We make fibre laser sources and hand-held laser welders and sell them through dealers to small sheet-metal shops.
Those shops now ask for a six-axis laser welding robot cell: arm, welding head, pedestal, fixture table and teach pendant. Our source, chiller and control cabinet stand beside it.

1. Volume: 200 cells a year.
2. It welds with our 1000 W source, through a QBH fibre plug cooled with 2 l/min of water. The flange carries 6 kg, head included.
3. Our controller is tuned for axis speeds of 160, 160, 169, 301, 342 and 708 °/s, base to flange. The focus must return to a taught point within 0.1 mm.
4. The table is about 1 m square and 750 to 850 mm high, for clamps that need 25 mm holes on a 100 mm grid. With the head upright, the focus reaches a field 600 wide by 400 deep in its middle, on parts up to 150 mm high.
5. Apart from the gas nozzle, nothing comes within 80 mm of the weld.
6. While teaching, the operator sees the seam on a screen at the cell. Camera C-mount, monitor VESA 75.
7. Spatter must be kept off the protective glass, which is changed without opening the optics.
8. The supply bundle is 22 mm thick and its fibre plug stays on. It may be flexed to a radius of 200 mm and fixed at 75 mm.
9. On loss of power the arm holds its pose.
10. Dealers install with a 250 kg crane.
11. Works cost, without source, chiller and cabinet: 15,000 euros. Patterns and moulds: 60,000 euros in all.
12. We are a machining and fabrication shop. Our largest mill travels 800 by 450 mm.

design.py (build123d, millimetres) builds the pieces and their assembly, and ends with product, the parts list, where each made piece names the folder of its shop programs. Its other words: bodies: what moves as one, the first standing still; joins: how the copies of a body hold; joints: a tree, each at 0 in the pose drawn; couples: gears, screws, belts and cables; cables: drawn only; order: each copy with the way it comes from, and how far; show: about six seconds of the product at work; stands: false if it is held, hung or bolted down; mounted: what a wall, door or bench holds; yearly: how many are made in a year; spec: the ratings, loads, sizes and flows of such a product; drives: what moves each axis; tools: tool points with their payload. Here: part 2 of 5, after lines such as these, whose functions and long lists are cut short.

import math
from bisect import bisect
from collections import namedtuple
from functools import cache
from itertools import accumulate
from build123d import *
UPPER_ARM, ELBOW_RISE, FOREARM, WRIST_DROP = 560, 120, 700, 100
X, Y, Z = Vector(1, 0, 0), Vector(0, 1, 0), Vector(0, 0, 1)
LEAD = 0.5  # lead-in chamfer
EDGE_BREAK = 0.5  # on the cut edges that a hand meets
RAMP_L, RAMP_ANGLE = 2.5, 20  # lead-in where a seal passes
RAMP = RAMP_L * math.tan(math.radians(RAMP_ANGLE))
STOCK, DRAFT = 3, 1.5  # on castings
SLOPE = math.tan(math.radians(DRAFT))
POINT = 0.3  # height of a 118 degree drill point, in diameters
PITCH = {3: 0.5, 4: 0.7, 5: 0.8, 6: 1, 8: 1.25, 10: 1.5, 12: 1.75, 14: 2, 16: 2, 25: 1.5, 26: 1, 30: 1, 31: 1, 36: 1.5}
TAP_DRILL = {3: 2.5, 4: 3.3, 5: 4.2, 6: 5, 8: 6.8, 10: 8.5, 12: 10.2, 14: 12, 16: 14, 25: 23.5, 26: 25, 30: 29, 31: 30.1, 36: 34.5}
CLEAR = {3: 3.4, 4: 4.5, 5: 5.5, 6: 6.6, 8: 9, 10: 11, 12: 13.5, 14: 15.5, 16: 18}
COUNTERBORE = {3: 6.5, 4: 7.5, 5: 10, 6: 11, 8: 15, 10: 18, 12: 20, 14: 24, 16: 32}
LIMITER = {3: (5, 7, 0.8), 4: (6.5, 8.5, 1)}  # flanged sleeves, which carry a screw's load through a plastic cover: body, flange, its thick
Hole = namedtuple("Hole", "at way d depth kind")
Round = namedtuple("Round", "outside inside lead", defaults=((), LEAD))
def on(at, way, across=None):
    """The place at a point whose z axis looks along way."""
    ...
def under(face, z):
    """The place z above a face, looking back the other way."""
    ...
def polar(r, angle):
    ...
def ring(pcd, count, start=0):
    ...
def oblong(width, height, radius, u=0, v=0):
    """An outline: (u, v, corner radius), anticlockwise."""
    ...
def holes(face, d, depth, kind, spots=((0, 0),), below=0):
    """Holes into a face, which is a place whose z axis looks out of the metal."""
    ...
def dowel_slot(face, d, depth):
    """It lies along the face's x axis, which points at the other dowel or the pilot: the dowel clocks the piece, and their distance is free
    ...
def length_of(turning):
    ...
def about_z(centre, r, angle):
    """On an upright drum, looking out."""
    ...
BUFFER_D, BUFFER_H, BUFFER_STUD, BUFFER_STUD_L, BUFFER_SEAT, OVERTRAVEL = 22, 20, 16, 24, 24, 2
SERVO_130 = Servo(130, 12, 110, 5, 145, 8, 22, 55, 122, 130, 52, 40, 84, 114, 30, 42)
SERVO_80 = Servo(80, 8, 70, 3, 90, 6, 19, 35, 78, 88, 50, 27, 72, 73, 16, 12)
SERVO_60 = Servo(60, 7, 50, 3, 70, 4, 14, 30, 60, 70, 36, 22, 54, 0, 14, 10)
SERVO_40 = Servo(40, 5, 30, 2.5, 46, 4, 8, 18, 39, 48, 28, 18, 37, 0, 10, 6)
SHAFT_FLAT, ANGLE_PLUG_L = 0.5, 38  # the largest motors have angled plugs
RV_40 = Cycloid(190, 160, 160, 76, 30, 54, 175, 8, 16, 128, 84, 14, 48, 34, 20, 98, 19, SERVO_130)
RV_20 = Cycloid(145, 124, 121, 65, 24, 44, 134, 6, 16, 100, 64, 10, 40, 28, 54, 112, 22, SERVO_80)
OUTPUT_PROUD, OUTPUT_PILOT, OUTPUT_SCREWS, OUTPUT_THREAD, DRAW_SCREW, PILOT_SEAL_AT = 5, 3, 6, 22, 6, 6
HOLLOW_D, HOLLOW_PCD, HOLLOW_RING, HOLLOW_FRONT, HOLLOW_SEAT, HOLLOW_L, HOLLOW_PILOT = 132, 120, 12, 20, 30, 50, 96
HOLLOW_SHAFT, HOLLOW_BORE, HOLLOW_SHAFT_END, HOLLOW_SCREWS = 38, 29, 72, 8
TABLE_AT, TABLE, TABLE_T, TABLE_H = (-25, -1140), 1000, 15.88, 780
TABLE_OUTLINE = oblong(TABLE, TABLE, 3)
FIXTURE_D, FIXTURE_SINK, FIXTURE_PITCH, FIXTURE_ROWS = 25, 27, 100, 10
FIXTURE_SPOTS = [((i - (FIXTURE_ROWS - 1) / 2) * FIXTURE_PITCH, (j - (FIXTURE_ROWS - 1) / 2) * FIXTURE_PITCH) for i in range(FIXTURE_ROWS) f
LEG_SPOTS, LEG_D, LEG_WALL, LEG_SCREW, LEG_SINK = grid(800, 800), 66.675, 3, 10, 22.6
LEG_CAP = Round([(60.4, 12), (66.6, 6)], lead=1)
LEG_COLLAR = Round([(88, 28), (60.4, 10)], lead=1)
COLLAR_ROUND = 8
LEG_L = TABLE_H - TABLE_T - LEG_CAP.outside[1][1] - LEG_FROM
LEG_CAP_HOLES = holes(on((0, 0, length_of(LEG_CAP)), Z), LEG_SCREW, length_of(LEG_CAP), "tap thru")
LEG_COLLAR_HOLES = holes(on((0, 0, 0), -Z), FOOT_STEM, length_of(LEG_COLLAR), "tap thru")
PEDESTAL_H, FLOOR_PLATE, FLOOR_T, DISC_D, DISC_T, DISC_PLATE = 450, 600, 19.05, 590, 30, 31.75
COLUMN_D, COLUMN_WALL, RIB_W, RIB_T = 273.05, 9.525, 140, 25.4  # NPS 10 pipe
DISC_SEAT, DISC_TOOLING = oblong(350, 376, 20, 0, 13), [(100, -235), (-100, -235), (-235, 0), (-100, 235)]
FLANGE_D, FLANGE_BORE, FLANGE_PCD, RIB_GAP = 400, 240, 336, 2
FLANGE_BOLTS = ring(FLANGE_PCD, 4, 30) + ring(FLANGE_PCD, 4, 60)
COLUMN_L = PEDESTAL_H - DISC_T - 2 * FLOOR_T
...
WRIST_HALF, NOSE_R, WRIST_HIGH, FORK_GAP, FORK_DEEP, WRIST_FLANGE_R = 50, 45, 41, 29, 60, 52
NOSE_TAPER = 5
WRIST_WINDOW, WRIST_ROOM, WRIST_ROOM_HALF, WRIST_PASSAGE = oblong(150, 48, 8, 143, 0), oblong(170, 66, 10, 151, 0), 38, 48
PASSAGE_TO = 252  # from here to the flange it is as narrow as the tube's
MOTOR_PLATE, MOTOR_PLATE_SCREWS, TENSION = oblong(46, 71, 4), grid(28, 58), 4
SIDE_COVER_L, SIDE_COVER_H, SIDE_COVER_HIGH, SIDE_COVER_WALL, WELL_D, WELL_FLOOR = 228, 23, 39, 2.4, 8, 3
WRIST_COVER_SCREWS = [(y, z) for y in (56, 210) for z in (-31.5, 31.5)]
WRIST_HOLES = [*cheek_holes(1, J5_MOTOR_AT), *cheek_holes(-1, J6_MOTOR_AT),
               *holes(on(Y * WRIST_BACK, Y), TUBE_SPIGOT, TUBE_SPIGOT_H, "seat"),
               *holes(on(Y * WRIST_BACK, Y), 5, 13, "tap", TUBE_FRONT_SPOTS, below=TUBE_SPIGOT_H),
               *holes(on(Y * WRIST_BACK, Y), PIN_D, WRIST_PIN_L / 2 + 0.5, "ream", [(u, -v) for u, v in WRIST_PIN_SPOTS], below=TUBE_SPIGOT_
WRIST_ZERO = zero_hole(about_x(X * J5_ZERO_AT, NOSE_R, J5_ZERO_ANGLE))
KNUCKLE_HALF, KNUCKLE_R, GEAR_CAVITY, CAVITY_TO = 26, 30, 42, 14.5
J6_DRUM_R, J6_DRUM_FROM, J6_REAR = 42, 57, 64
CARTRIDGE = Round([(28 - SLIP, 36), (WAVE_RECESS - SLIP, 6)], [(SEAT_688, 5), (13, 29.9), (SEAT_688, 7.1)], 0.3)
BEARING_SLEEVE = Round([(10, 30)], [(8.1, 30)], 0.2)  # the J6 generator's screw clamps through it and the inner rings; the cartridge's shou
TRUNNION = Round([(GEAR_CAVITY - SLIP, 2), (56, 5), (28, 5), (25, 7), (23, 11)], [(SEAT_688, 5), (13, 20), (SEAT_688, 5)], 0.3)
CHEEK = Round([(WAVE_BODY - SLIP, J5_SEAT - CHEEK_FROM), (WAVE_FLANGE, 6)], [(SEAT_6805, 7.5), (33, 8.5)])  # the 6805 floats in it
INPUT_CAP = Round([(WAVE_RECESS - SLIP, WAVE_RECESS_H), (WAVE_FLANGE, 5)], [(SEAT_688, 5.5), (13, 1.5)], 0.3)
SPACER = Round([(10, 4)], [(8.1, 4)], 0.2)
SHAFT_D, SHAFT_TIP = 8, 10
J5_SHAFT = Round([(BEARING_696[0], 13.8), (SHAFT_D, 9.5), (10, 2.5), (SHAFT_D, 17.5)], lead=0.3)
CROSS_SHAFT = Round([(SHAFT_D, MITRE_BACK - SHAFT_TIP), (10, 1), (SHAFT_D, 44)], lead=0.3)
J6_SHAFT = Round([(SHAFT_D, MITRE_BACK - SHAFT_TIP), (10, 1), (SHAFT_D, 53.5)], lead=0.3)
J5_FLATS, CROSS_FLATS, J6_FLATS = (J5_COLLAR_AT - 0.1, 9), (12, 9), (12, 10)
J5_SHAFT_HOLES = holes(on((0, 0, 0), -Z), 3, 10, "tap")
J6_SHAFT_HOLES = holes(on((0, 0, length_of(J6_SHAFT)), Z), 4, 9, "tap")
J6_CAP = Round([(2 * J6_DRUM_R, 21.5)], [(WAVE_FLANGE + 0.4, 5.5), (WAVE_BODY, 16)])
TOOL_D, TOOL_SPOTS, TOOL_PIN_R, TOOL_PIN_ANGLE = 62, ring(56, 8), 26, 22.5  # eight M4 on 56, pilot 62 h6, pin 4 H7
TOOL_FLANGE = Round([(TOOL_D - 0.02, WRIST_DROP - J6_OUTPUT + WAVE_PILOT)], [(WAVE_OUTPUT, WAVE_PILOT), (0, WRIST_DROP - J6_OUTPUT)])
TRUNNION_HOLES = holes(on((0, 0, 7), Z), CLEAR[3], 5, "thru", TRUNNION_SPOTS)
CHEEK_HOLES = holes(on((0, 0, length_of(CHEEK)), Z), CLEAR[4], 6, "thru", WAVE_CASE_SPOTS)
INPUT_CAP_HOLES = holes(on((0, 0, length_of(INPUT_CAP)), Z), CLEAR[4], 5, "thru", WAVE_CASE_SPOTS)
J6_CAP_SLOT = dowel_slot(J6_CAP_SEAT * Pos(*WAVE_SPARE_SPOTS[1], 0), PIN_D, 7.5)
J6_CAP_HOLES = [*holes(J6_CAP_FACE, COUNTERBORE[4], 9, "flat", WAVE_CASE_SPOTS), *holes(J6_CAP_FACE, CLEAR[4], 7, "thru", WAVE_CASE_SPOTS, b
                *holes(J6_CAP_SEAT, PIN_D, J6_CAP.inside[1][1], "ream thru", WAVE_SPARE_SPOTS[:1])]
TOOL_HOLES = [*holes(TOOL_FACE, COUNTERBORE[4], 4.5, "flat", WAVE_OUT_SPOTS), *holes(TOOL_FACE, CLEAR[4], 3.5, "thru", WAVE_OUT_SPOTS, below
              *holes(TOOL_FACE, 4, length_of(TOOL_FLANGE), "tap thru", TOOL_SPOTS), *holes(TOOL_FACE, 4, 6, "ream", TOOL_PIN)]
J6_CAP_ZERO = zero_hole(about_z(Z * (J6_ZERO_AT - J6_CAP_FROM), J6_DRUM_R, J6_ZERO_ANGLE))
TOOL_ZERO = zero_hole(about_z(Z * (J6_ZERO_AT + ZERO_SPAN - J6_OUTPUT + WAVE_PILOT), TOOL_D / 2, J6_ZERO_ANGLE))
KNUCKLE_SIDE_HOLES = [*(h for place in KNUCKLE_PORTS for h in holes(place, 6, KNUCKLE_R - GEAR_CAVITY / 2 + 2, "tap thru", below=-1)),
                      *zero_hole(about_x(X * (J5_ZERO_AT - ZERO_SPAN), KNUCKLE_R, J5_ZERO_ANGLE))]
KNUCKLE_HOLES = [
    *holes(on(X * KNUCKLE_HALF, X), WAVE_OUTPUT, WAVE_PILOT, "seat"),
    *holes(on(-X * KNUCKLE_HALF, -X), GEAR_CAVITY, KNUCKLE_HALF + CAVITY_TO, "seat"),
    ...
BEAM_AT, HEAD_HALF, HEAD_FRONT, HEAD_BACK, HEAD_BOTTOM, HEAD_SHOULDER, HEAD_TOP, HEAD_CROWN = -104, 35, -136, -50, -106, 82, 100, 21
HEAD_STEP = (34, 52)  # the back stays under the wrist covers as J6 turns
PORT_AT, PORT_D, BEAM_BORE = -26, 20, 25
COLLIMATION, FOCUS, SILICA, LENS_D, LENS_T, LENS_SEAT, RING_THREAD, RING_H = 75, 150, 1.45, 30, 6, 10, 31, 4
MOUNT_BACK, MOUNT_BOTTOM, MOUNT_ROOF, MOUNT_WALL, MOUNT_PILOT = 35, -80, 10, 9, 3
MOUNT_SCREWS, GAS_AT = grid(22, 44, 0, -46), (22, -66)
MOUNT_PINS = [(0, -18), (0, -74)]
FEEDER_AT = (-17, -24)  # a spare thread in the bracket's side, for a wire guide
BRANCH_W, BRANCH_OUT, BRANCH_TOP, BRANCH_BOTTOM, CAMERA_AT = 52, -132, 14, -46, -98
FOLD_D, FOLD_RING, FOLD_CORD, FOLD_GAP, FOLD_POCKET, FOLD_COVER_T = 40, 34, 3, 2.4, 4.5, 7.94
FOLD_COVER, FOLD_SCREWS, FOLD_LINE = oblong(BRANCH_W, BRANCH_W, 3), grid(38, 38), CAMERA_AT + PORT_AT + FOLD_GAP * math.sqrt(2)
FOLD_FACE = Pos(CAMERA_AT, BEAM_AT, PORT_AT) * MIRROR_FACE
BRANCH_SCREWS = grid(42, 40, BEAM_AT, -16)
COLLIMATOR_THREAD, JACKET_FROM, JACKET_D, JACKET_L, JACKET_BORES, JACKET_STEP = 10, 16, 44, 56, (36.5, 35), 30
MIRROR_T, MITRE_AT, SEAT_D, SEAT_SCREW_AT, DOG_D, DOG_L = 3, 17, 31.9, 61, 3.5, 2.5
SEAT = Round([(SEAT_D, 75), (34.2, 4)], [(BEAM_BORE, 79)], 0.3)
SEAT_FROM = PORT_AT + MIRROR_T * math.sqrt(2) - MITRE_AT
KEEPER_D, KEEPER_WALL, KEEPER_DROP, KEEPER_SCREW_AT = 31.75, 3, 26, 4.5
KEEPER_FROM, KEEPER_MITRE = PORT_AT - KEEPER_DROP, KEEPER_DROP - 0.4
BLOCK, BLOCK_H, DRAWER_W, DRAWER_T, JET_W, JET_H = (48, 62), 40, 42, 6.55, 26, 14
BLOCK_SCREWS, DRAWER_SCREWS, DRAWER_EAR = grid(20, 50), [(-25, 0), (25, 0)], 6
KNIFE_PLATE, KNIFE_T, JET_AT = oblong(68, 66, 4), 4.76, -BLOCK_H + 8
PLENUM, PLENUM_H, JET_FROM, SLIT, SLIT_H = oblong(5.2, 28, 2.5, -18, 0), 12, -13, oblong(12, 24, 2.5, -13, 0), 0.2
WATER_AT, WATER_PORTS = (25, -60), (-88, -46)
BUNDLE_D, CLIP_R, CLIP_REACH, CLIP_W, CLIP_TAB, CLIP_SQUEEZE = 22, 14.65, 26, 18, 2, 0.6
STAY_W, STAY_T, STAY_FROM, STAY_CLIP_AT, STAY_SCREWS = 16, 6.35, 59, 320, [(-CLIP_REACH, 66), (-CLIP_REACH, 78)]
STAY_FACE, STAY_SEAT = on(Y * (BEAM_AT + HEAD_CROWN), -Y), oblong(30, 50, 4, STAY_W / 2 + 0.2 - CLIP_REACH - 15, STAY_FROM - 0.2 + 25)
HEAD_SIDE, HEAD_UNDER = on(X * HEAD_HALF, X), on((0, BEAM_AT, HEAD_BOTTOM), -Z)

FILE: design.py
HEAD_HOLES = [
    *holes(on((0, BEAM_AT, HEAD_TOP), Z), 32, HEAD_TOP - KEEPER_FROM, "flat"),
    *holes(on((0, BEAM_AT, HEAD_TOP), Z), TAP_DRILL[36], HEAD_TOP - SEAT_FROM - SEAT.outside[0][1], "flat"),
    *holes(on((0, BEAM_AT, HEAD_TOP), Z), 36, COLLIMATOR_THREAD + 1, "tap"),
    *holes(HEAD_UNDER, LENS_D + 0.1, LENS_SEAT, "room"),
    *holes(HEAD_UNDER, RING_THREAD, 7, "tap bored"),
    *holes(HEAD_UNDER, BEAM_BORE, KEEPER_FROM - HEAD_BOTTOM, "thru"),
    *holes(HEAD_UNDER, 4, 12, "tap", BLOCK_SCREWS),
    *holes(on((*WATER_AT, HEAD_BOTTOM), -Z), TAP_DRILL[8], 63, "blind"),
    *holes(on((*WATER_AT, HEAD_BOTTOM), -Z), 8, 11, "tap"),
    *holes(HEAD_SIDE, 5, HEAD_HALF - WATER_AT[0] - 3, "tap thru", [(WATER_AT[1], z) for z in WATER_PORTS]),
    *holes(HEAD_SIDE, COUNTERBORE[4], 18, "flat", BRANCH_SCREWS),
    *holes(HEAD_SIDE, CLEAR[4], 24, "thru", BRANCH_SCREWS, below=18),
    *holes(on(-X * HEAD_HALF, -X), CLEAR[4], 30, "thru", [(y, -z) for y, z in BRANCH_SCREWS]),
    *holes(HEAD_SIDE, 5, HEAD_HALF - 15, "tap thru", [(BEAM_AT, SEAT_FROM + SEAT_SCREW_AT), (BEAM_AT, KEEPER_FROM + KEEPER_SCREW_AT)]),
    *holes(on((-HEAD_HALF, BEAM_AT, PORT_AT), -X), PORT_D, HEAD_HALF - 10, "flat"),
    *holes(on(Y * HEAD_BACK, Y), 5, 11, "tap", [(x, -z) for x, z in MOUNT_SCREWS]),
    *holes(on(Y * HEAD_BACK, Y), 4, 6, "ream", [(x, -z) for x, z in MOUNT_PINS]),
    *holes(under(STAY_FACE, STAY_T), 5, 11.5, "tap", [(x, -z) for x, z in STAY_SCREWS])]
BRANCH_HOLES = [
    *holes(on((-HEAD_HALF, BEAM_AT, PORT_AT), X), PORT_D, -HEAD_HALF - CAMERA_AT + PORT_D / 2 + 1, "flat"),
    *holes(on((CAMERA_AT, BEAM_AT, BRANCH_TOP), Z), PORT_D, BRANCH_TOP - PORT_AT + PORT_D / 2 + 1, "flat"),
    *holes(on((CAMERA_AT, BEAM_AT, BRANCH_TOP), Z), 26, 9, "tap"),
    *holes(on(-X * HEAD_HALF, X), 4, 10, "tap", BRANCH_SCREWS)]
FOLD_HOLES = holes(FOLD_FACE, 3, 9, "tap", FOLD_SCREWS, below=FOLD_GAP)
MOUNT_HOLES = [
    *holes(on(Z * MOUNT_PILOT, Z), TOOL_D, MOUNT_PILOT, "seat"),
    *holes(on((0, 0, 0), Z), CLEAR[4], MOUNT_ROOF, "thru", TOOL_SPOTS[1::2]),
    *holes(on(Y * HEAD_BACK, -Y), CLEAR[5], MOUNT_WALL, "thru", MOUNT_SCREWS),
    *holes(on(Y * HEAD_BACK, -Y), 4, MOUNT_WALL, "ream thru", MOUNT_PINS[:1]),
    *holes(HEAD_SIDE, 6, MOUNT_WALL, "tap thru", [FEEDER_AT]),
    *holes(HEAD_SIDE, 8, MOUNT_WALL, "tap thru", [GAS_AT])]
MOUNT_SLOT = dowel_slot(Rot(0, 0, -TOOL_PIN_ANGLE) * Pos(X * TOOL_PIN_R), PIN_D, 5)  # the pilot centres the bracket, and the flange's pin only clocks it
HEAD_SLOT = dowel_slot(on((MOUNT_PINS[1][0], HEAD_BACK, MOUNT_PINS[1][1]), -Y, Z), PIN_D, MOUNT_WALL)  # for the head's lower dowel
BLOCK_HOLES = [  # the origin on the beam, under the head body
    *holes(on(-Z * DRAWER_T, Z), BEAM_BORE, BLOCK_H - DRAWER_T - JET_H, "thru"),
    *holes(on((0, 0, 0), Z), CLEAR[4], BLOCK_H, "thru", BLOCK_SCREWS),
    *holes(on((BLOCK[0] / 2, 0, -DRAWER_T / 2), X), 3, 5, "tap", DRAWER_SCREWS),
    *holes(on((-BLOCK[0] / 2, 0, JET_AT), -X), 5, BLOCK[0] / 2 + PLENUM[0][0], "tap thru")]
DRAWER_BACK, DRAWER_PLAY, DRAWER_KEY = -20.5, 0.2, 12  # one corner of drawer and slot has the large radius, so it goes in one way up only
WINDOW_D, WINDOW_T, WINDOW_SEAT = 36, 2, 3.5
WINDOW_RING = Round([(WINDOW_D + 0.5, 2)], [(32, 2)], 0.4)  # as free: the head body's underside squeezes it 0.3 onto the window, round the lens's mouth
DRAWER_OUTLINE = [(DRAWER_BACK, -DRAWER_W / 2 + DRAWER_PLAY, 2), (BLOCK[0] / 2, -DRAWER_W / 2 + DRAWER_PLAY, 0), (BLOCK[0] / 2, -29, 0), (BLOCK[0] / 2 + DRAWER_EAR, -29, 2)]
DRAWER_OUTLINE += [(x, -y, DRAWER_KEY if x == DRAWER_BACK else r) for x, y, r in DRAWER_OUTLINE[::-1]]
DRAWER_HOLES = [*holes(on(Z * (DRAWER_T - DRAWER_PLAY), Z), WINDOW_D + 0.1, WINDOW_SEAT, "seat"), *holes(on(Z * (DRAWER_T - DRAWER_PLAY - WINDOW_SEAT), Z), BEAM_BORE, DRAWER_T - WINDOW_SEAT, "thru"),
                *holes(on((BLOCK[0] / 2 + DRAWER_EAR, 0, DRAWER_T / 2), X), CLEAR[3], DRAWER_EAR, "thru", DRAWER_SCREWS)]
LENS_TUBE_L, CAMERA, RECEIVER_L, FIBRE_PLUG_L = 86, (44, 46), 40, 109
FIBRE_PLUG_NOSE, FIBRE_PLUG_TAIL, FIBRE_BOOT_L, FIBRE_D = 30, 26, 36, 9  # the length in the receiver, the diameter behind, the boot, the armoured cable
FIBRE_PORTS = [about_z(Z * z, 14, 0) for z in (62, 83)]
FIBRE_PORT_HOLES = [h for port in FIBRE_PORTS for h in holes(port, 5, 6.5, "tap thru")]

# ---------------------------------------------------------------- Mast and monitor, in the elbow's frame
BRACKET_T, BRACKET_BEND, BRACKET_FACE, BRACKET_TOP, BRACKET_BACK = 7.94, 14, -94, 310, -26
BRACKET_LEFT, BRACKET_RIGHT, BRACKET_PEAK, BRACKET_SILL = -200, 86, 44, 236
BRACKET_WING = 214
MAST_D, MAST_X, MAST_FROM, MAST_L, MAST_SCREWS = 25.4, -20, 234, 702, (252, 292)  # solid bar: with its bracket it bears 150 N at the top
MAST_FLAT, MAST_PINS = 2.5, (241, 303)  # it lies on the bracket with a milled flat, and two dowels take the sideways load
MAST_Y = BRACKET_FACE + BRACKET_T + MAST_D / 2 - MAST_FLAT
MONITOR, MONITOR_AT, VESA = (200, 132, 22), (-150, 260), 75  # VESA 75
# In the guide the fibre cable is bent tighter than the 200 that it may be flexed to. It is clamped all along the bow and never moves there; it must be rated for a fixed bend of 75.
GUIDE_R, GUIDE_D, GUIDE_BORE, GUIDE_SWEEP, GUIDE_SOCKET, GUIDE_CENTRE = 76, 34, BUNDLE_D - CLIP_SQUEEZE, (-50, 78), 36, Vector(0, -30, -48)
GUIDE_GRIP, GUIDE_MOUTH, GUIDE_FLARE = GUIDE_D - 2, GUIDE_D - 5, 9
# The guide parts along the cable's centre line: the bundle is laid in the saddle, and the cap is screwed down and squeezes its sleeve
GUIDE_EAR, GUIDE_EAR_H, GUIDE_EAR_IN, GUIDE_SCREWS = oblong(58, 12, 4), 6, 10, [(-23, 0), (23, 0)]
CONDUIT_D = 24


# ---------------------------------------------------------------- Modelling helpers
def section(x, y0, y1, z0, z1, n, mid, slope, side):
    """The outline across X at x: y0 to y1 wide at height mid, z0 to z1 high. n: 2 an ellipse, 3 full, 6 nearly square; (above, below) if they differ. Both halves lean in from mid by slope, the draft."""
    y, half, edges = (y0 + y1) / 2, (y1 - y0) / 2, []
    for high, power in zip((z1 - mid, z0 - mid), n if isinstance(n, tuple) else (n, n)):
        if abs(high) < 1e-6:
            edges.append(Edge.make_line((x, y1, mid), (x, y0, mid)))
            continue
        lean = min(slope * abs(high), 0.6 * half)
        turns = [k * math.pi / 400 for k in range(401)]
        rise = [abs(math.sin(t)) ** (2 / power) if 0 < k < 400 else 0 for k, t in enumerate(turns)]
        fine = [Vector(x, y + (half - lean * r) * math.copysign(abs(math.cos(t)) ** (2 / power), math.cos(t)), mid + high * r) for t, r in zip(turns, rise)]
        run = [0, *accumulate((b - a).length for a, b in zip(fine, fine[1:]))]
        spots = [(bisect(run, s := run[-1] * k / 12) - 1, s) for k in range(1, 12)]
        points = [fine[0], *(fine[i] + (fine[i + 1] - fine[i]) * ((s - run[i]) / (run[i + 1] - run[i])) for i, s in spots), fine[-1]]
        ways = [Vector(0, -lean, way * high).normalized() * (run[-1] / 12) for way in (1, -1)]
        edges.append(Edge.make_spline(points, ways, parameters=list(range(13)), scale=False))
    return Wire([edges[side < 0], Edge.make_line((x, y0, mid), (x, y1, mid))] if side else edges)


def rounded(s, depth, how):
    """Rows that close the end s over depth: a "dome", a barrel about "y" or "z" (which narrows at its tip, for draft), or "flat" with an edge of that radius."""
    x, y0, y1, z0, z1, n, mid = s
    y, out = (y0 + y1) / 2, []
    for f in (0.12, 0.2, 0.3, 0.4, 0.5, 0.6, 0.7, 0.8, 0.87, 0.93, 0.97, 0.99, 1):
        fy, fz = {"dome": (f, f), "y": (1, f), "z": (f, 1 - (1 - f) ** 4 * 1.3), "flat": (1, 1)}[how]
        edge = abs(depth) * (1 - f) * (how == "flat")
        out.append((x + depth * (1 - math.sqrt(1 - f * f)), y + (y0 - y) * fy + edge, y + (y1 - y) * fy - edge, mid + (z0 - mid) * fz + edge, mid + (z1 - mid) * fz - edge, n, mid))
    return out


def even(rows):
    """Rows at even steps, on curves that pass through the given ones and never overshoot them: a loft through uneven sections bulges."""
    flat = [(*r[:5], *(r[5] if isinstance(r[5], tuple) else (r[5], r[5])), r[6]) for r in rows]
    steps = [math.hypot(b[0] - a[0], max(abs(v - u) for u, v in zip(a[1:5], b[1:5]))) for a, b in zip(flat, flat[1:])]
    rates = [[(v - u) / h for u, v in zip(a, b)] for a, b, h in zip(flat, flat[1:], steps)]
    slopes = [rates[0], *([2 * p * q / (p + q) if p * q > 0 else 0 for p, q in zip(a, b)] for a, b in zip(rates, rates[1:])), rates[-1]]
    out, count = [], min(max(round(sum(steps) / 15), 20), 40)
    for i in range(count):
        s, k = i * sum(steps) / (count - 1), 0
        while k < len(steps) - 1 and s > steps[k]:
            s, k = s - steps[k], k + 1
        t, h = s / steps[k], steps[k]
        r = [(1 + 2 * t) * (1 - t) ** 2 * a + t * (1 - t) ** 2 * h * p + t * t * (3 - 2 * t) * b + t * t * (t - 1) * h * q for a, b, p, q in zip(flat[k], flat[k + 1], slopes[k], slopes[k + 1])]
        out.append((*r[:5], (r[5], r[6]), r[7]))
    return out


def laid(rows, wall, start, end, past):
    rows = [(*r[:5], r[5] if len(r) > 5 else 2.5, r[6] if len(r) > 6 else (r[3] + r[4]) / 2) for r in rows]
    if wall:
        slope = lambda k, i: (rows[min(k + 1, len(rows) - 1)][i] - rows[max(k - 1, 0)][i]) / (rows[min(k + 1, len(rows) - 1)][0] - rows[max(k - 1, 0)][0])
        rows = [(r[0], *(r[i] + wall * math.hypot(1, slope(k, i)) * (1 if i % 2 else -1) for i in range(1, 5)), *r[5:]) for k, r in enumerate(rows)]
    for way, how in ((1, start), (-1, end)):
        first, rest = (rows[0], rows[1:]) if way > 0 else (rows[-1], rows[-2::-1])
        first = (first[0] + way * (wall if how else -past * bool(wall)), *first[1:])
        rows = ((rounded(first, way * max(how[0] - wall, 1), how[1]) if how else [first]) + rest)[::way]
    return even(rows)


def body(rows, wall=0.0, start=None, end=None, side=0, past=1.0, draft=1.5, at=Plane.XY):
    """A smooth solid along X through rows (x, y0, y1, z0, z1, n, mid); n and mid may be left off; mid = z0 (a flat bottom) is for solid bodies with square or dome ends only.
    start, end: (depth, "dome", "y", "z" or "flat") closes that end inside the first or last x, round or with an edge radius, and the next row lies further in than depth; None cuts it square and leaves it open.
    With wall: the room inside, which runs past an open end. side: 1 or -1 gives only what lies above or below mid; a room then reaches 1 past it, so that a half shell is the one less the other. at: where X, Y and Z lie."""
    rows = [(*r[:6], r[6] - side * bool(wall)) for r in laid(rows, wall, start, end, past)]
    near = [(rows[max(k - 1, 0)], rows[min(k + 1, len(rows) - 1)]) for k in range(len(rows))]
    steep = [min(math.hypot(1, max(abs(b[1] - a[1]), abs(b[2] - a[2])) / (b[0] - a[0])), 4) for a, b in near]
    return Solid.make_loft([at * section(*r, math.tan(math.radians(draft)) * s, side) for r, s in zip(rows, steep)])


def corners(outline):
    """Each corner of an outline as (arc's start, middle, end, signed radius); a sharp corner is one point three times."""
    out = []
    for k, corner in enumerate(outline):
        a, b, c = (Vector(*p[:2]) for p in (outline[k - 1], corner, outline[(k + 1) % len(outline)]))
        radius = corner[2] if len(corner) > 2 else 0
        back, ahead = (a - b).normalized(), (c - b).normalized()
        half = math.radians(back.get_angle(ahead)) / 2
        run = radius / math.tan(half) if radius else 0
        middle = b + (back + ahead).normalized() * (radius / math.sin(half) - radius) if radius else b
        out.append((b + back * run, middle, b + ahead * run, math.copysign(radius, ahead.cross(back).Z)))
    return out


def sheet_of(outline):
    """The face inside an outline."""
    edges, bends = [], corners(outline)
    for (start, middle, end, radius), following in zip(bends, bends[1:] + bends[:1]):
        if radius:
            edges.append(Edge.make_three_point_arc(start, middle, end))
        if (following[0] - end).length > 1e-6:
            edges.append(Edge.make_line(end, following[0]))
    return Face(Wire(edges))


def prism(outline, place, z0, z1):
    plane = Plane(place)
    return Solid.extrude(sheet_of(outline).moved(plane.offset(z0).location), plane.z_dir * (z1 - z0))


def inset(outline, by):
    """A convex anticlockwise outline, smaller all round."""
    out = []
    for k, (u, v, radius) in enumerate(outline):
        a, b, c = (Vector(*p[:2]) for p in (outline[k - 1], (u, v), outline[(k + 1) % len(outline)]))
        back, ahead = (a - b).normalized(), (c - b).normalized()
        moved = b + (back + ahead).normalized() * (by / math.sin(math.radians(back.get_angle(ahead)) / 2))
        out.append((moved.X, moved.Y, max(radius - by, 1)))
    return out


def drafted(outline, place, z0, z1, parting=0):
    """A prism that is as large as its outline at the parting and tapers toward both ends."""
    levels = sorted({z0, z1, min(max(parting, z0), z1)})
    return Solid.make_loft([sheet_of(inset(outline, abs(z - parting) * SLOPE)).outer_wire().moved(place * Pos(0, 0, z)) for z in levels], ruled=True)


def draft_ends(z0, z1):
    """Drafts the two ends of a round body along z that lies in the parting x = 0."""
    add(drafted(oblong(900, z1 - z0, 6, 0, (z0 + z1) / 2), ALONG_X, -150, 150), mode=Mode.INTERSECT)


def spun(profile, place=Location()):
    """A solid of revolution about the place's z axis from (r, z, corner radius) points."""
    return Solid.revolve(sheet_of(profile).moved(Plane.XZ.location), 360, Axis.Z).moved(place)


def rod(d, z0, z1, place=Location()):
    return Solid.make_cylinder(d / 2, z1 - z0, Plane(place).offset(z0))


def barrel(r, z0, z1, parting, place, edge=0):
    """A cast drum, widest at the parting."""
    waist = [(r, parting)] if z0 < parting < z1 else []
    return spun([(0, z0), (r - abs(z0 - parting) * SLOPE, z0), *waist, (r - abs(z1 - parting) * SLOPE, z1, edge), (0, z1)], place)


def stepped(steps, lead, bore=False):
    """The (r, z) line along a stepped shaft or bore, with a lead-in on each edge that stands out."""
    way, z, line = -1 if bore else 1, 0, []
    for k, (d, length) in enumerate(steps):
        drops = [way * (d - steps[j][0]) / 2 if 0 <= j < len(steps) else 9 for j in (k - 1, k + 1)]
        first, last = (min(lead, 0.4 * length, drop) if drop > 0 and d else 0 for drop in drops)
        line += [(d / 2 - way * first, z), (d / 2, z + first), (d / 2, z + length - last), (d / 2 - way * last, z + length)]
        z += length
    return [p for k, p in enumerate(line) if k == 0 or math.dist(p, line[k - 1]) > 1e-6]


def turned(turning, place=Location()):
    inside = stepped(turning.inside or [(0, length_of(turning))], turning.lead, bore=True)
    return spun(stepped(turning.outside, turning.lead) + inside[::-1], place)


def drilled_to(hole):
    """How deep the drill's full diameter goes ahead of a tap or reamer."""
    return hole.depth + (3 * PITCH[hole.d] if hole.kind == "tap" else 1.5)


@cache
def cutter(d, depth, kind):
    r, floor = d / 2, [(d / 2, depth), (0, depth)]
    if kind == "blind":
        floor = [(r, depth), (0, depth + POINT * d)]
    if kind in ("tap", "ream"):
        core, deep = TAP_DRILL[d] if kind == "tap" else d - 0.2, drilled_to(Hole(0, 0, d, depth, kind))
        floor = [(r, depth), (core / 2, depth), (core / 2, deep), (0, deep + (POINT * core if d <= 25 else 0))]
    mouth = {"sunk thru": [(r + EDGE_BREAK, 0), (r, EDGE_BREAK)], "seat": [(r + LEAD, 0), (r, LEAD)], "seal seat": [(r + RAMP, 0), (r, RAMP_L)]}.get(kind, [(r, 0)])
    return spun([(0, 0), *mouth, *floor])


def cut(*solids):
    add(list(solids), mode=Mode.SUBTRACT)


def drill(hole_list):
    for size in dict.fromkeys(h[2:] for h in hole_list):
        cut(*(cutter(*size).moved(on(h.at, h.way)) for h in hole_list if h[2:] == size))


def mill_slot(slot):
    cut(prism(slot.outline, slot.face, -slot.depth, 0))


def skim(place, outline=oblong(900, 900, 0), depth=40):
    """Machines a face: takes off what stands above the place."""
    cut(prism(outline, place, 0, depth))


def rim_of(part, place):
    """The outer edges of the largest face that lies at the place."""
    plane = Plane(place)
    faces = [face for face in part.faces().filter_by(plane) if abs(plane.to_local_coords(face.center()).Z) < 1e-3]
    return max(faces, key=lambda face: face.area).outer_wire().edges()


def flat_on(d, z0, z1):
    """What a flat takes off a shaft, on its +y side."""
    return prism(oblong(d, d, 0, 0, d - SHAFT_FLAT), Location(), z0, z1)


HERE = Location()
ALONG_X, ALONG_Y = on((0, 0, 0), X), on((0, 0, 0), -Y)  # outlines in (y, z), and in (x, z)


# ---------------------------------------------------------------- Table and pedestal
def plate(outline, thickness, rounds=(), windows=(), hole_list=()):
    """A flat piece: outline, round holes as (diameter, spots), windows, and holes that are drilled afterwards."""
    with BuildPart() as part:
        with BuildSketch():
            add(sheet_of(outline)) if isinstance(outline, list) else Circle(outline / 2)
            for d, spots in rounds:
                with Locations(*spots):
                    Circle(d / 2, mode=Mode.SUBTRACT)
            for window in windows:
                add(sheet_of(window), mode=Mode.SUBTRACT)
        extrude(amount=thickness)
        drill(hole_list)
    return part.part


def heavy_plate(*sheet):
    """A plate too large to be tumbled: its outline is chamfered on both faces."""
    with BuildPart() as part:
        add(plate(*sheet))
        chamfer([edge for face in part.faces().filter_by(Plane.XY) for edge in face.outer_wire().edges()], EDGE_BREAK)
    return part.part


def make_table_top():
    with BuildPart() as part:
        add(heavy_plate(TABLE_OUTLINE, TABLE_T))
        with Locations(Plane.XY.offset(TABLE_T)):
            with Locations(*FIXTURE_SPOTS):
                CounterSinkHole(FIXTURE_D / 2, FIXTURE_SINK / 2, TABLE_T, counter_sink_angle=90)
            with Locations(*LEG_SPOTS):
                CounterSinkHole(CLEAR[LEG_SCREW] / 2, LEG_SINK / 2, TABLE_T, counter_sink_angle=90)
        with Locations(on((0, 0, 0), -Z)):
            with Locations(*FIXTURE_SPOTS):
                Cone(FIXTURE_D / 2, FIXTURE_D / 2 + EDGE_BREAK, EDGE_BREAK, align=(Align.CENTER, Align.CENTER, Align.MAX), mode=Mode.SUBTRACT)
    return part.part


def tube(d, wall, length):
    with BuildPart() as part:
        with BuildSketch():
            Circle(d / 2)
            Circle(d / 2 - wall, mode=Mode.SUBTRACT)
        extrude(amount=length)
    return part.part


def lathe_piece(turning, hole_list=(), flats=None):
    with BuildPart() as part:
        add(turned(turning))
        drill(hole_list)
        if flats:
            cut(flat_on(SHAFT_D, 0, flats[0]), flat_on(SHAFT_D, length_of(turning) - flats[1], length_of(turning)))
    return part.part


def make_leg_tube():
    return tube(LEG_D, LEG_WALL, LEG_L)


def make_leg_cap():
    return lathe_piece(LEG_CAP, LEG_CAP_HOLES)


def collar_line():
    (d, height), _ = LEG_COLLAR.outside
    return [(d / 2 - COLLAR_ROUND - 1, 0), (d / 2, 0, COLLAR_ROUND), (d / 2, height, COLLAR_ROUND), *stepped(LEG_COLLAR.outside, LEG_COLLAR.lead)[4:]]


def make_leg_collar():
    with BuildPart() as part:
        add(spun([(0, 0), *collar_line(), (0, length_of(LEG_COLLAR))]))
        drill(LEG_COLLAR_HOLES)
    return part.part


# The flat pieces: outline, thickness, round holes, windows, drilled holes.
FLOOR_SHEET = oblong(FLOOR_PLATE, FLOOR_PLATE, 4), FLOOR_T, [(VENT_D, [(0, 0)])], [], holes(on(Z * FLOOR_T, Z), ANCHOR_D, FLOOR_T, "sunk thru", ANCHOR_SPOTS + SPARE_SPOTS)
DISC_SHEET = DISC_D, DISC_PLATE, [(VENT_D, [(0, 0)])]
FLANGE_SHEET = FLANGE_D, FLOOR_T, [(FLANGE_BORE, [(0, 0)])], [], holes(on(Z * FLOOR_T, Z), CLEAR[16], FLOOR_T, "thru", FLANGE_BOLTS)
RIB_NOTCH, RIB_H = (FLANGE_D - COLUMN_D) / 2 + RIB_GAP, COLUMN_L + FLOOR_T - RIB_GAP
RIB_SHEET = [(0, 0, 0), (RIB_W, 0, 0), (RIB_W, RIB_H, 0), (RIB_NOTCH, RIB_H, 0), (RIB_NOTCH, COLUMN_L, RIB_GAP), (0, COLUMN_L, 0)], RIB_T
LUG_SHEET = [(0, -LUG_W / 2, 0), (LUG_L, -LUG_W / 2, 16), (LUG_L, LUG_W / 2, 16), (0, LUG_W / 2, 0)], LUG_T, [(CLEAR[6], [(LUG_CLIP_AT, 0)])]
NAME_SHEET = oblong(*NAME_PLATE[:2], 3), NAME_PLATE[2]
CONNECTOR_SHEET = (CONNECTOR_PLATE, TAPPED_PLATE_T, [(CLEAR[5], CONNECTOR_SCREWS), (16.2, [PENDANT_SOCKET_AT, DRAIN_AT])], [oblong(*s.window, 3, *s.at) for s in SOCKETS],
                   holes(on(Z * TAPPED_PLATE_T, Z), 4, TAPPED_PLATE_T, "tap thru", [(s.at[0] + u, s.at[1] + v) for s in SOCKETS for u, v in s.screws]))
SIDE_SHEET = SIDE_COVER, PLATE_T, [(CLEAR[5], SIDE_SCREWS)], [], holes(on(Z * PLATE_T, Z), 4.2, PLATE_T, "thru", BOARD_SCREWS)
SHOULDER_SHEET, ELBOW_SHEET = ((hub.cover, PLATE_T, [(CLEAR[5], ring(hub.pcd, 4, 45))]) for hub in (LOWER_HUB, UPPER_HUB))
MOTOR_SHEET = (MOTOR_PLATE, TAPPED_PLATE_T, [(SERVO_40.pilot + 0.2, [(0, 0)])], [oblong(CLEAR[4] + TENSION, CLEAR[4], CLEAR[4] / 2, *spot) for spot in MOTOR_PLATE_SCREWS],
               holes(on(Z * TAPPED_PLATE_T, Z), 4, TAPPED_PLATE_T, "tap thru", ring(SERVO_40.pcd, 2, 45)))
KNIFE_SHEET = KNIFE_PLATE, KNIFE_T, [(PORT_D, [(0, 0)]), (4.8, BLOCK_SCREWS)]


def make_floor_plate():
    return heavy_plate(*FLOOR_SHEET)


def make_column():
    return tube(COLUMN_D, COLUMN_WALL, COLUMN_L)


def make_rib():
    return heavy_plate(*RIB_SHEET)


def make_column_flange():
    return heavy_plate(*FLANGE_SHEET)


def make_bundle_lug():
    return plate(*LUG_SHEET)


def make_top_disc():
    with BuildPart() as part:
        add(heavy_plate(*DISC_SHEET))
        skim(DISC_TOP, DISC_SEAT)
        drill(DISC_HOLES + DISC_TOOLING_HOLES)
    return part.part


def make_name_plate():
    return plate(*NAME_SHEET)

# ---------------------------------------------------------------- Base
def base_blank():
    """The casting's outside, with its machining stock and the open cable trough."""
    box_front, trough = 40, DRUM_R - BASE_WALL - DRUM_H * SLOPE
    grown = STOCK + BOX_H * SLOPE / 2
    with BuildPart() as part:
        add(drafted(oblong(BOX_W + 2 * grown, BOX_BACK + grown - box_front, 20, 0, (BOX_BACK + grown + box_front) / 2), HERE, -STOCK, BOX_H + STOCK, -STOCK))
        fillet(part.edges().group_by(Axis.Z)[-1], BOX_EDGE)
        add(drafted(oblong(FOOT, FOOT, FOOT_R), HERE, -STOCK, FOOT_T, -STOCK))
        add(barrel(DRUM_R, -STOCK, DRUM_H + STOCK, -STOCK, HERE))
        fillet([e for e in part.edges() if abs(e.center().Z - FOOT_T) < 1e-3 and e.geom_type == GeomType.CIRCLE and e.radius > 100], 5)
        top = J1_OUTPUT + OUTPUT_PILOT + STOCK
        cut(spun([(0, top), (BOSS_R, top), (BOSS_R + 4, DECK, 8), (trough - 1, DECK, 8), (trough + 3, DRUM_H + 2 * STOCK), (0, DRUM_H + 2 * STOCK)]))
    return part.part


def base_rooms():
    """The hollow under the deck, the connector box, and the way from the box into the trough."""
    under, roof, inner = DECK - BASE_WALL - 1, J1_OUTPUT - BOSS_T - STOCK, DRUM_R - BASE_WALL - 2
    with BuildPart() as part:
        add(spun([(0, -STOCK), (inner + 1, -STOCK), (inner, under, 8), (BOSS_R - 8, under, 8), (BOSS_R - 12, roof, 5), (0, roof)]))
        with BuildPart(mode=Mode.PRIVATE) as box:
            add(prism(oblong(BOX_W - 2 * BASE_WALL, BOX_BACK - BASE_WALL - 100, 6, 0, (BOX_BACK - BASE_WALL + 100) / 2), HERE, -STOCK, BOX_H - BASE_WALL))
            cut(rod(2 * inner - 20, -STOCK, under + BASE_WALL + 12), prism(PIN_BOSS, HERE, BOX_H - BUFFER_STUD_L, BOX_H))
            cut(prism(oblong(400, 60, 0, 0, 108), HERE, under, DECK + 10).intersect(rod(2 * DRUM_R - 4, 0, BOX_H))[0])
        add(box.part)
    return part.part


def make_base():
    with BuildPart() as part:
        add(base_blank())
        cut(base_rooms())
        skim(BASE_UNDER)
        skim(BASE_TOP)
        cut(rod(2 * BOSS_R + 10, J1_OUTPUT + OUTPUT_PILOT, DRUM_H))
        for face, seat, window in ((REAR_FACE, CONNECTOR_PLATE, CONNECTOR_WINDOW), (SIDE_FACE, SIDE_COVER, SIDE_WINDOW)):
            skim(face, inset(seat, -SEAT_MARGIN), 12)
            cut(prism(window, face, -BASE_WALL - 1, 0))
        drill(BASE_HOLES + BASE_ZERO)
        chamfer(rim_of(part, BASE_TOP), EDGE_BREAK)
    return part.part


def liner_body(wall=0.0):
    """The liner's outside, or with a wall the lane inside it; z runs down from its outer rim."""
    inner, outer, floor, corner = LINER_RADII[0] + wall, LINER_RADII[1] - wall, LINER_H - wall, LINER_CORNER - wall
    lean = floor * math.tan(math.radians(LINER_DRAFT))
    return spun([(inner - lean, 0), (outer + lean, 0), (outer, floor, corner), (inner, floor, corner)])


def liner_mouth(to):
    """It looks into the connector box."""
    return prism(LINER_MOUTH, ALONG_Y, -to, -CHAIN_LANE)


def make_trough_liner():
    """Its inner wall ends under the reducer's case."""
    with BuildPart() as part:
        add(liner_body())
        cut(liner_body(LINER_T), rod(2 * CHAIN_LANE, 0, LINER_STEP), liner_mouth(DRUM_R))
        drill(holes(LINER.inverse() * CHAIN_FOOT * Pos(0, 0, LINER_T), CLEAR[4], LINER_T, "thru", CHAIN_SCREWS))
    return part.part


def make_connector_plate():
    return plate(*CONNECTOR_SHEET)


def make_side_cover():
    return plate(*SIDE_SHEET)


def make_battery_board():
    return plate(oblong(*BOARD[:2], 0), BOARD[2], [(3.2, BOARD_SCREWS), (2.6, [(x + u, y + v) for x, y in CELLS_AT for u, v in CELL_PEGS])])


# ---------------------------------------------------------------- Turret
UPRIGHT = Plane((0, 0, 0), x_dir=Z, z_dir=X)  # rows along z


def upright(rows, **ends):
    """A loft through rows (z, y0, y1, x0, x1, n, parting)."""
    return body([(z, -y1, -y0, *rest) for z, y0, y1, *rest in rows], at=UPRIGHT, **ends)


@cache
def turret_blank():
    with BuildPart() as part:
        add(spun(TURRET_PROFILE))
        draft_ends(-2 * STOCK, J1_MOTOR + STOCK + 2)
        add(upright(NECK_ROWS))
        add(barrel(BARREL_R, BARREL_FROM - STOCK, BARREL_TO, 0, on(SHOULDER, X), 3))
        add(drafted(STOP_TIE, ALONG_X, -2 * STOP_LUG_W, 2 * STOP_LUG_W))
        add(drafted(STOP_LUG, ALONG_X, -STOP_LUG_W / 2, STOP_LUG_W / 2))
    return part.part


def turret_rooms():
    """Cored: the J1 seats, the J2 seats with the motor's shroud, and the pocket in the neck."""
    flange, pilot, motor = (d / 2 - STOCK for d in (RV_40.flange + 2, RV_40.pilot + 2, SERVO_130.pilot))
    deep, shroud = RV_40.motor_at - RV_40.seat - RV_40.wall, BARREL_R - SHROUD_WALL - 2
    j1 = [(0, -10), (flange, -10), (flange, J1_SEAT - STOCK), (pilot, J1_SEAT - STOCK), (pilot, J1_SEAT + deep), (motor, J1_SEAT + deep), (motor, J1_MOTOR + 10), (0, J1_MOTOR + 10)]
    j2 = [(0, BARREL_FROM - STOCK), (pilot, BARREL_FROM - STOCK), (pilot, BARREL_FROM + deep), (motor, BARREL_FROM + deep), (motor, J2_MOTOR + STOCK),
          (shroud - 1, J2_MOTOR + STOCK, 5), (shroud + 1, BARREL_TO), (0, BARREL_TO)]
    return [spun(j1), spun(j2, on(SHOULDER, X)), drafted(NECK_POCKET, ALONG_X, *NECK_POCKET_X)]


def make_turret():
    with BuildPart() as part:
        add(turret_blank())
        cut(*turret_rooms())
        cut(rod(2 * DRUM_R - 1, -20, 0), prism(J1_MOTOR_FACE, HERE, J1_MOTOR, J1_MOTOR + 8))
        cut(rod(2 * BARREL_R + 10, -BARREL_FROM, 70, on(SHOULDER, -X)))
        drill(TURRET_HOLES + J2_PIN_HOLES + EYE_HOLES + J1_PORT_SEAT + TURRET_GREASE_HOLES + TURRET_ZEROS)
        chamfer(rim_of(part, HERE), EDGE_BREAK)
    return part.part


# ---------------------------------------------------------------- Upper arm
@cache
def upper_arm_blank():
    with BuildPart() as part:
        add(body(ARM_ROWS))
        for hub in (LOWER_HUB, UPPER_HUB):
            add(barrel(hub.r, hub.inner - STOCK, hub.outer + STOCK, ARM_PARTING, Pos(hub.at, 0, 0), hub.edge))
        add(drafted(ARM_LUG, HERE, ARM_LUG_Z[0], ARM_PARTING, ARM_PARTING))
        for hub, root, flank, reach, low in ARM_STOPS:
            foot = hub.r - 12
            add([drafted(oblong(reach - foot, ARM_STOP_W, 4, (reach + foot) / 2, -side * ARM_STOP_W / 2), Pos(hub.at, 0, 0) * Rot(0, 0, root + side * flank), low, ARM_PARTING, ARM_PARTING) for side in (1, -1)])
        for hub in (LOWER_HUB, UPPER_HUB):
            floor, top, r = hub.floor + STOCK, hub.outer + 2 * STOCK, hub.pocket / 2
            cut(spun([(0, floor), (r - 2, floor, 8), (r, top), (0, top)], Pos(hub.at, 0, 0)))
            r, roof, low = hub.unit.pilot / 2 - STOCK, hub.output - OUTPUT_PILOT - STOCK, hub.inner - 2 * STOCK
            skirt, ledge = hub.skirt / 2 - STOCK, hub.skirt_to - STOCK
            cut(spun([(0, low), (skirt, low), (skirt - 1, ledge, 3), (r + 1, ledge), (r, roof, 4), (0, roof)], Pos(hub.at, 0, 0)))
    return part.part


@cache
def upper_arm_room():
    with BuildPart() as part:
        add(body(ARM_ROOM_ROWS, start=(10, "flat"), end=(10, "flat")))
        add([barrel(CORE_HOLE_D / 2, ARM_PARTING + 10, LOWER_HUB.outer + 25, ARM_PARTING, Pos(x, 0, 0)) for x in CORE_HOLES])
    return part.part


def make_upper_arm():
    with BuildPart() as part:
        add(upper_arm_blank())
        cut(upper_arm_room())
        for hub in (LOWER_HUB, UPPER_HUB):
            cut(rod(2 * hub.r + 8, hub.inner - 10, hub.inner, Pos(hub.at, 0, 0)), rod(2 * hub.r + 8, hub.outer, hub.outer + 10, Pos(hub.at, 0, 0)))
        drill(ARM_HOLES + ARM_TOOLING_HOLES + ARM_ZEROS)
        for hub in (LOWER_HUB, UPPER_HUB):
            chamfer(rim_of(part, Pos(0, 0, hub.inner)), EDGE_BREAK)
    return part.part


def make_shoulder_cover():
    return plate(*SHOULDER_SHEET)


def make_arm_top_cover():
    return plate(*ELBOW_SHEET)


# ---------------------------------------------------------------- Elbow
@cache
def elbow_blank():
    with BuildPart() as part:
        add(body(CROWN_ROWS, at=Plane((0, 0, 0), x_dir=Y, z_dir=X)))
        add(upright(CHIN_ROWS, start=(10, "flat")))
        add(drafted(oblong(ELBOW_BACK - ELBOW_FRONT + 10, 400, 4, (ELBOW_BACK + ELBOW_FRONT) / 2, CHIN_ROWS[0][0] + 202), ALONG_X, -100, 100), mode=Mode.INTERSECT)
        add(barrel(J3_BARREL_R + 1, J3_SIDE - STOCK, J3_BARREL_TO, 0, ALONG_X, 8))
        add(drafted(MAST_PAD, ALONG_X, *MAST_PAD_X))
        cut(spun([(0, J3_MOTOR + STOCK), (J3_POCKET / 2, J3_MOTOR + STOCK, 3), (J3_POCKET / 2 + 3, 100), (0, 100)], ALONG_X))
    return part.part


def elbow_rooms():
    """Cored: the J3 seats and grease room, the J4 seat and gear room, the J4 motor's room."""
    flange, pilot, motor = (d / 2 - STOCK for d in (RV_20.flange + 2, RV_20.pilot, SERVO_80.pilot))
    wall, side = J3_MOTOR - RV_20.wall, J3_SIDE - STOCK
    j3 = [(0, side), (flange, side), (flange, J3_SEAT - STOCK), (pilot, J3_SEAT - STOCK), (pilot, wall, 4), (motor, wall), (motor, J3_MOTOR + STOCK), (0, J3_MOTOR + STOCK)]
    with BuildPart() as j4:
        add(rod(HOLLOW_PILOT - 2 * STOCK, -GEAR_ROOM[1], -ELBOW_FRONT + 8, on(Z * ELBOW_RISE, -Y)))
        add(rod(SERVO_60.pilot - 2 * STOCK, -J4_MOTOR - 2 * STOCK, -GEAR_ROOM[0], on(Z * J4_MOTOR_RISE, -Y)))
        add(prism(MOTOR_ROOM, ALONG_Y, -ELBOW_BACK - 8, -J4_MOTOR - STOCK))
        add([prism(outline, ALONG_X, x0, x1) for outline, x0, x1 in CHIN_ROOMS])
    return [spun(j3, ALONG_X), j4.part]


J4_MOTOR_SEAT = oblong(70, 94, 10, 0, 149)
ELBOW_REAR_CUT = oblong(220, 160, 0, 0, -80 + 63)
J3_SIDE_CUT = 2 * J3_BARREL_R + 8


def make_elbow_housing():
    with BuildPart() as part:
        add(elbow_blank())
        cut(*elbow_rooms())
        skim(J4_FACE)
        skim(COVER_FACE, ELBOW_REAR_CUT, 12)
        skim(on(Z * ELBOW_TOP, Z))
        cut(rod(J3_SIDE_CUT, -J3_SIDE, 90, on((0, 0, 0), -X)))
        cut(prism(J4_MOTOR_SEAT, ALONG_Y, -J4_MOTOR - 2 * STOCK, -J4_MOTOR))
        drill(ELBOW_HOLES + CHIN_HOLES + ELBOW_GREASE_HOLES + ELBOW_ZEROS)
        chamfer(rim_of(part, COVER_FACE).filter_by(GeomType.BSPLINE), EDGE_BREAK)
        chamfer(rim_of(part, Pos(0, 0, ELBOW_TOP)), EDGE_BREAK)
    return part.part


def hood_edges(part, z):
    """Where the hood's wall meets a face of its flange."""
    return part.edges().filter_by(GeomType.BSPLINE).filter_by_position(Axis.Z, z - 0.01, z + 0.01)


def elbow_cover_body():
    with BuildPart() as part:
        add(prism(COVER_OUTLINE, HERE, 0, COVER_WALL))
        add(upright(HOOD_ROWS, end=(9, "flat"), draft=0))
        fillet(hood_edges(part, COVER_WALL), HOOD_ROOT)
    return part.part


def elbow_cover_room():
    return upright(HOOD_ROWS, wall=COVER_WALL, end=(9, "flat"), past=2, draft=0)


def make_elbow_cover():
    """A hood over the J4 motor, z out from the housing's rear face."""
    with BuildPart() as part:
        add(elbow_cover_body())
        cut(elbow_cover_room(), rod(LEAD_OUT_D, -12, 12, on(LEAD_OUT, Y)))
        fillet(hood_edges(part, 0), HOOD_ROOT + COVER_WALL)
        drill(holes(on(Z * COVER_WALL, Z), LIMITER[4][0], COVER_WALL, "thru", COVER_SCREWS))
    return part.part


def involute(teeth):
    """A spur gear's outline, with a tooth on +x."""
    pitch = GEAR_MODULE * teeth / 2
    base, tip, root = pitch * math.cos(math.radians(20)), pitch + GEAR_MODULE, pitch - 1.25 * GEAR_MODULE
    unrolled = lambda r: math.tan(math.acos(min(base / r, 1))) - math.acos(min(base / r, 1))
    half = lambda r: math.degrees((math.pi * GEAR_MODULE / 2 - GEAR_BACKLASH) / (2 * pitch) + unrolled(pitch) - unrolled(r))
    edges = []
    for k in range(teeth):
        at, step = 360 * k / teeth, 360 / teeth
        up, down = ([polar(r, at + side * half(r)) for r in (root, pitch, tip)] for side in (-1, 1))
        edges += [Edge.make_three_point_arc(*up), Edge.make_three_point_arc(up[2], polar(tip, at), down[2]), Edge.make_three_point_arc(*down[::-1]),
                  Edge.make_three_point_arc(down[0], polar(root, at + step / 2), polar(root, at + step - half(root)))]
    return Face(Wire(edges))


def set_screw_hole(turning):
    hub, bore = turning.outside[1][0], turning.inside[0][0]
    return holes(on((0, hub / 2, length_of(turning) - 4), Y), 4, (hub - bore) / 2 + 1, "tap thru")


def spur_gear(turning, teeth):
    with BuildPart() as part:
        add(turned(turning))
        extrude(involute(teeth), length_of(turning), dir=Z, mode=Mode.INTERSECT)
        drill(set_screw_hole(turning))
    return part.part


def make_j4_gear():
    return spur_gear(J4_GEAR, GEAR_TEETH)


def make_j4_pinion():
    return spur_gear(J4_PINION, PINION_TEETH)


def ramped(line, bore=False):
    """A shaft's or a bore's line whose first lead-in is a ramp, which a seal slides up."""
    r = line[1][0]
    return [(r + (RAMP if bore else -RAMP), 0), (r, RAMP_L), *line[2:]]


def cable_tube_line(turning=CABLE_TUBE):
    return ramped(stepped(turning.outside, LEAD))


def make_cable_tube():
    with BuildPart() as part:
        add(spun(cable_tube_line() + stepped(CABLE_TUBE.inside, CABLE_TUBE.lead, bore=True)[::-1]))
    return part.part


# ---------------------------------------------------------------- Forearm
def forearm_blank():
    with BuildPart() as part:
        add(spun([(0, TUBE_OUTSIDE[0][1]), *TUBE_OUTSIDE, (0, TUBE_OUTSIDE[-1][1])]))
        draft_ends(TUBE_SKIRT - STOCK - 1, TUBE_L + TUBE_SPIGOT_H + STOCK + 1)
    return part.part


def forearm_room():
    low, high = TUBE_CORE[0][1] - 3, TUBE_CORE[-1][1] + 3
    return spun([(0, low), (TUBE_CORE[0][0], low), *TUBE_CORE[1:-1], (TUBE_CORE[-1][0], high), (0, high)])


def make_forearm_tube():
    top, shoulder, spigot, recess = TUBE_L + TUBE_SPIGOT_H, TUBE_L - TUBE_SEAM, (TUBE_SPIGOT - SPIGOT_PLAY) / 2, HOLLOW_D / 2
    with BuildPart() as part:
        add(forearm_blank())
        cut(forearm_room())
        cut(spun([(0, -50), (90, -50), (90, TUBE_SKIRT), (recess + LEAD, TUBE_SKIRT), (recess, TUBE_SKIRT + LEAD), (recess, 0), (0, 0)]))
        cut(spun([(0, top), (spigot - LEAD, top), (spigot, top - LEAD), (spigot, shoulder), (90, shoulder), (90, top + 20), (0, top + 20)]))
        cut(rod(TUBE_SEAT_D, TUBE_SEAT - 2 * STOCK, TUBE_SEAT))
        cut(*(prism(TUBE_POCKET, Rot(0, 0, 360 * k / HOLLOW_SCREWS) * ALONG_Y, HOLLOW_PCD / 2 - POCKET_UNDER, 90) for k in range(HOLLOW_SCREWS)))
        chamfer([e for e in part.edges(Select.LAST) if e.geom_type != GeomType.LINE and math.hypot(e.center().X, e.center().Y) > HOLLOW_PCD / 2 - POCKET_UNDER + 1], EDGE_BREAK)
        drill(TUBE_HOLES + TUBE_PIN_HOLE)
        mill_slot(TUBE_SLOT)
    return part.part


def wrist_side(nose, high, length, tail):
    """The wrist's side view: a round nose about J5 that runs into a straight body."""
    slope, crest = math.tan(math.radians(NOSE_TAPER)), nose / math.cos(math.radians(NOSE_TAPER))
    lower = [(-nose, -crest - nose * slope, nose), ((crest - high) / slope, -high, 150), (length, -high, tail)]
    return sheet_of(lower + [(u, -v, r) for u, v, r in lower[::-1]])


@cache
def wrist_blank():
    half = WRIST_HALF + STOCK + 1
    with BuildPart() as part:
        extrude(wrist_side(NOSE_R, WRIST_HIGH, WRIST_BACK - 22, 22).moved(ALONG_X), half, both=True)
        fillet([e for e in part.edges() if abs(e.center().X) > WRIST_HALF], 7)
        add(drafted(oblong(2 * half - 0.2, 420, 4, 0, 120), HERE, -NOSE_R - 1, NOSE_R + 1), mode=Mode.INTERSECT)
        add(spun([(0, 222), (36, 222), (WRIST_FLANGE_R, 264, 14), (WRIST_FLANGE_R - 1, WRIST_BACK + STOCK), (0, WRIST_BACK + STOCK + 2)], on((0, 0, 0), Y)))
        gap = oblong(2 * FORK_GAP, 200, 8, 0, FORK_DEEP - 100)
        cut(Solid.make_loft([sheet_of(inset(gap, -abs(z) * SLOPE)).outer_wire().moved(Pos(0, 0, z)) for z in (-50, 0, 50)], ruled=True))
    return part.part


def wrist_room():
    with BuildPart() as part:
        add(prism(WRIST_ROOM, ALONG_X, -WRIST_ROOM_HALF, WRIST_ROOM_HALF))
        add(prism(WRIST_WINDOW, ALONG_X, -WRIST_HALF - 5, WRIST_HALF + 5))
        wide, narrow = WRIST_PASSAGE / 2, TUBE_PASSAGE / 2
        add(spun([(0, 200), (wide, 200), (wide, PASSAGE_TO - 10, 6), (narrow, PASSAGE_TO, 6), (narrow, WRIST_BACK + 6), (0, WRIST_BACK + 6)], on((0, 0, 0), Y)))
    return part.part


def make_wrist_housing():
    with BuildPart() as part:
        add(wrist_blank())
        cut(wrist_room())
        for side in (1, -1):
            skim(on(X * side * WRIST_HALF, X * side))
        skim(on(Y * WRIST_BACK, Y))
        drill(WRIST_HOLES + WRIST_ZERO)
    return part.part


def wrist_cover_body(wall=0.0):
    """The cover's outside, or with a wall the room inside it."""
    with BuildPart() as part:
        extrude(wrist_side(NOSE_R - 1 - wall, SIDE_COVER_HIGH - wall, SIDE_COVER_L - wall, 18 - wall), SIDE_COVER_H - wall, dir=Z, taper=DRAFT)
        fillet(part.edges().group_by(Axis.Z)[-1], 11 - wall)
        well, floor = WELL_D / 2 + wall, WELL_FLOOR - 2 * wall
        cut(*(spun([(0, floor), (well, floor), (well + 30 * SLOPE, floor + 30), (0, floor + 30)], Pos(*spot)) for spot in WRIST_COVER_SCREWS))
    return part.part


def make_wrist_cover():
    """The belt cover: x to the rear from J5, z out from the housing's side."""
    with BuildPart() as part:
        add(wrist_cover_body())
        cut(wrist_cover_body(SIDE_COVER_WALL))
        drill(holes(on(Z * WELL_FLOOR, Z), LIMITER[3][0], WELL_FLOOR, "thru", WRIST_COVER_SCREWS))
    return part.part


def make_motor_plate():
    return plate(*MOTOR_SHEET)


# ---------------------------------------------------------------- Wrist
KNUCKLE_OUTLINE = [(-KNUCKLE_R, -J6_DRUM_FROM, 0), (KNUCKLE_R, -J6_DRUM_FROM, 0), (KNUCKLE_R, KNUCKLE_R, KNUCKLE_R), (-KNUCKLE_R, KNUCKLE_R, KNUCKLE_R)]


def make_wrist_body():
    with BuildPart() as part:
        add(prism(KNUCKLE_OUTLINE, ALONG_X, -KNUCKLE_HALF, KNUCKLE_HALF))
        add(rod(2 * J6_DRUM_R, -J6_REAR, -J6_DRUM_FROM))
        drill(KNUCKLE_HOLES + KNUCKLE_SIDE_HOLES)
    return part.part


def make_input_cap():
    return lathe_piece(INPUT_CAP, INPUT_CAP_HOLES)


def make_wrist_cheek():
    return lathe_piece(CHEEK, CHEEK_HOLES)


def make_trunnion():
    return lathe_piece(TRUNNION, TRUNNION_HOLES)


def make_cartridge():
    return lathe_piece(CARTRIDGE)


def make_spacer():
    return lathe_piece(SPACER)


def make_bearing_sleeve():
    return lathe_piece(BEARING_SLEEVE)


def make_j5_shaft():
    return lathe_piece(J5_SHAFT, J5_SHAFT_HOLES, J5_FLATS)


def make_cross_shaft():
    return lathe_piece(CROSS_SHAFT, [], CROSS_FLATS)


def make_j6_shaft():
    return lathe_piece(J6_SHAFT, J6_SHAFT_HOLES, J6_FLATS)

def make_j6_cap():
    with BuildPart() as part:
        add(turned(J6_CAP))
        drill(J6_CAP_HOLES + J6_CAP_ZERO)
        mill_slot(J6_CAP_SLOT)
    return part.part


def make_tool_flange():
    return lathe_piece(TOOL_FLANGE, TOOL_HOLES + TOOL_ZERO)


# ---------------------------------------------------------------- Welding head
MOUNT_OUTLINE = oblong(2 * HEAD_HALF, MOUNT_BACK - HEAD_BACK, 3, 0, (MOUNT_BACK + HEAD_BACK) / 2)
MOUNT_POCKET = oblong(2 * (HEAD_HALF - MOUNT_WALL), 100, 10, 0, HEAD_BACK + MOUNT_WALL + 50)
HEAD_FRONT_VIEW = [(-HEAD_HALF, HEAD_BOTTOM, 0), (HEAD_HALF, HEAD_BOTTOM, 0), (HEAD_HALF, HEAD_SHOULDER, 0), (HEAD_CROWN, HEAD_TOP, 0), (-HEAD_CROWN, HEAD_TOP, 0), (-HEAD_HALF, HEAD_SHOULDER, 0)]
HEAD_SIDE_VIEW = [(HEAD_FRONT, HEAD_BOTTOM, 0), (HEAD_BACK, HEAD_BOTTOM, 0), (HEAD_BACK, HEAD_STEP[0], 0), (BEAM_AT + HEAD_CROWN, HEAD_STEP[1], 10), (BEAM_AT + HEAD_CROWN, HEAD_TOP, 0),
                  (BEAM_AT - HEAD_CROWN, HEAD_TOP, 0), (HEAD_FRONT, HEAD_SHOULDER, 0)]
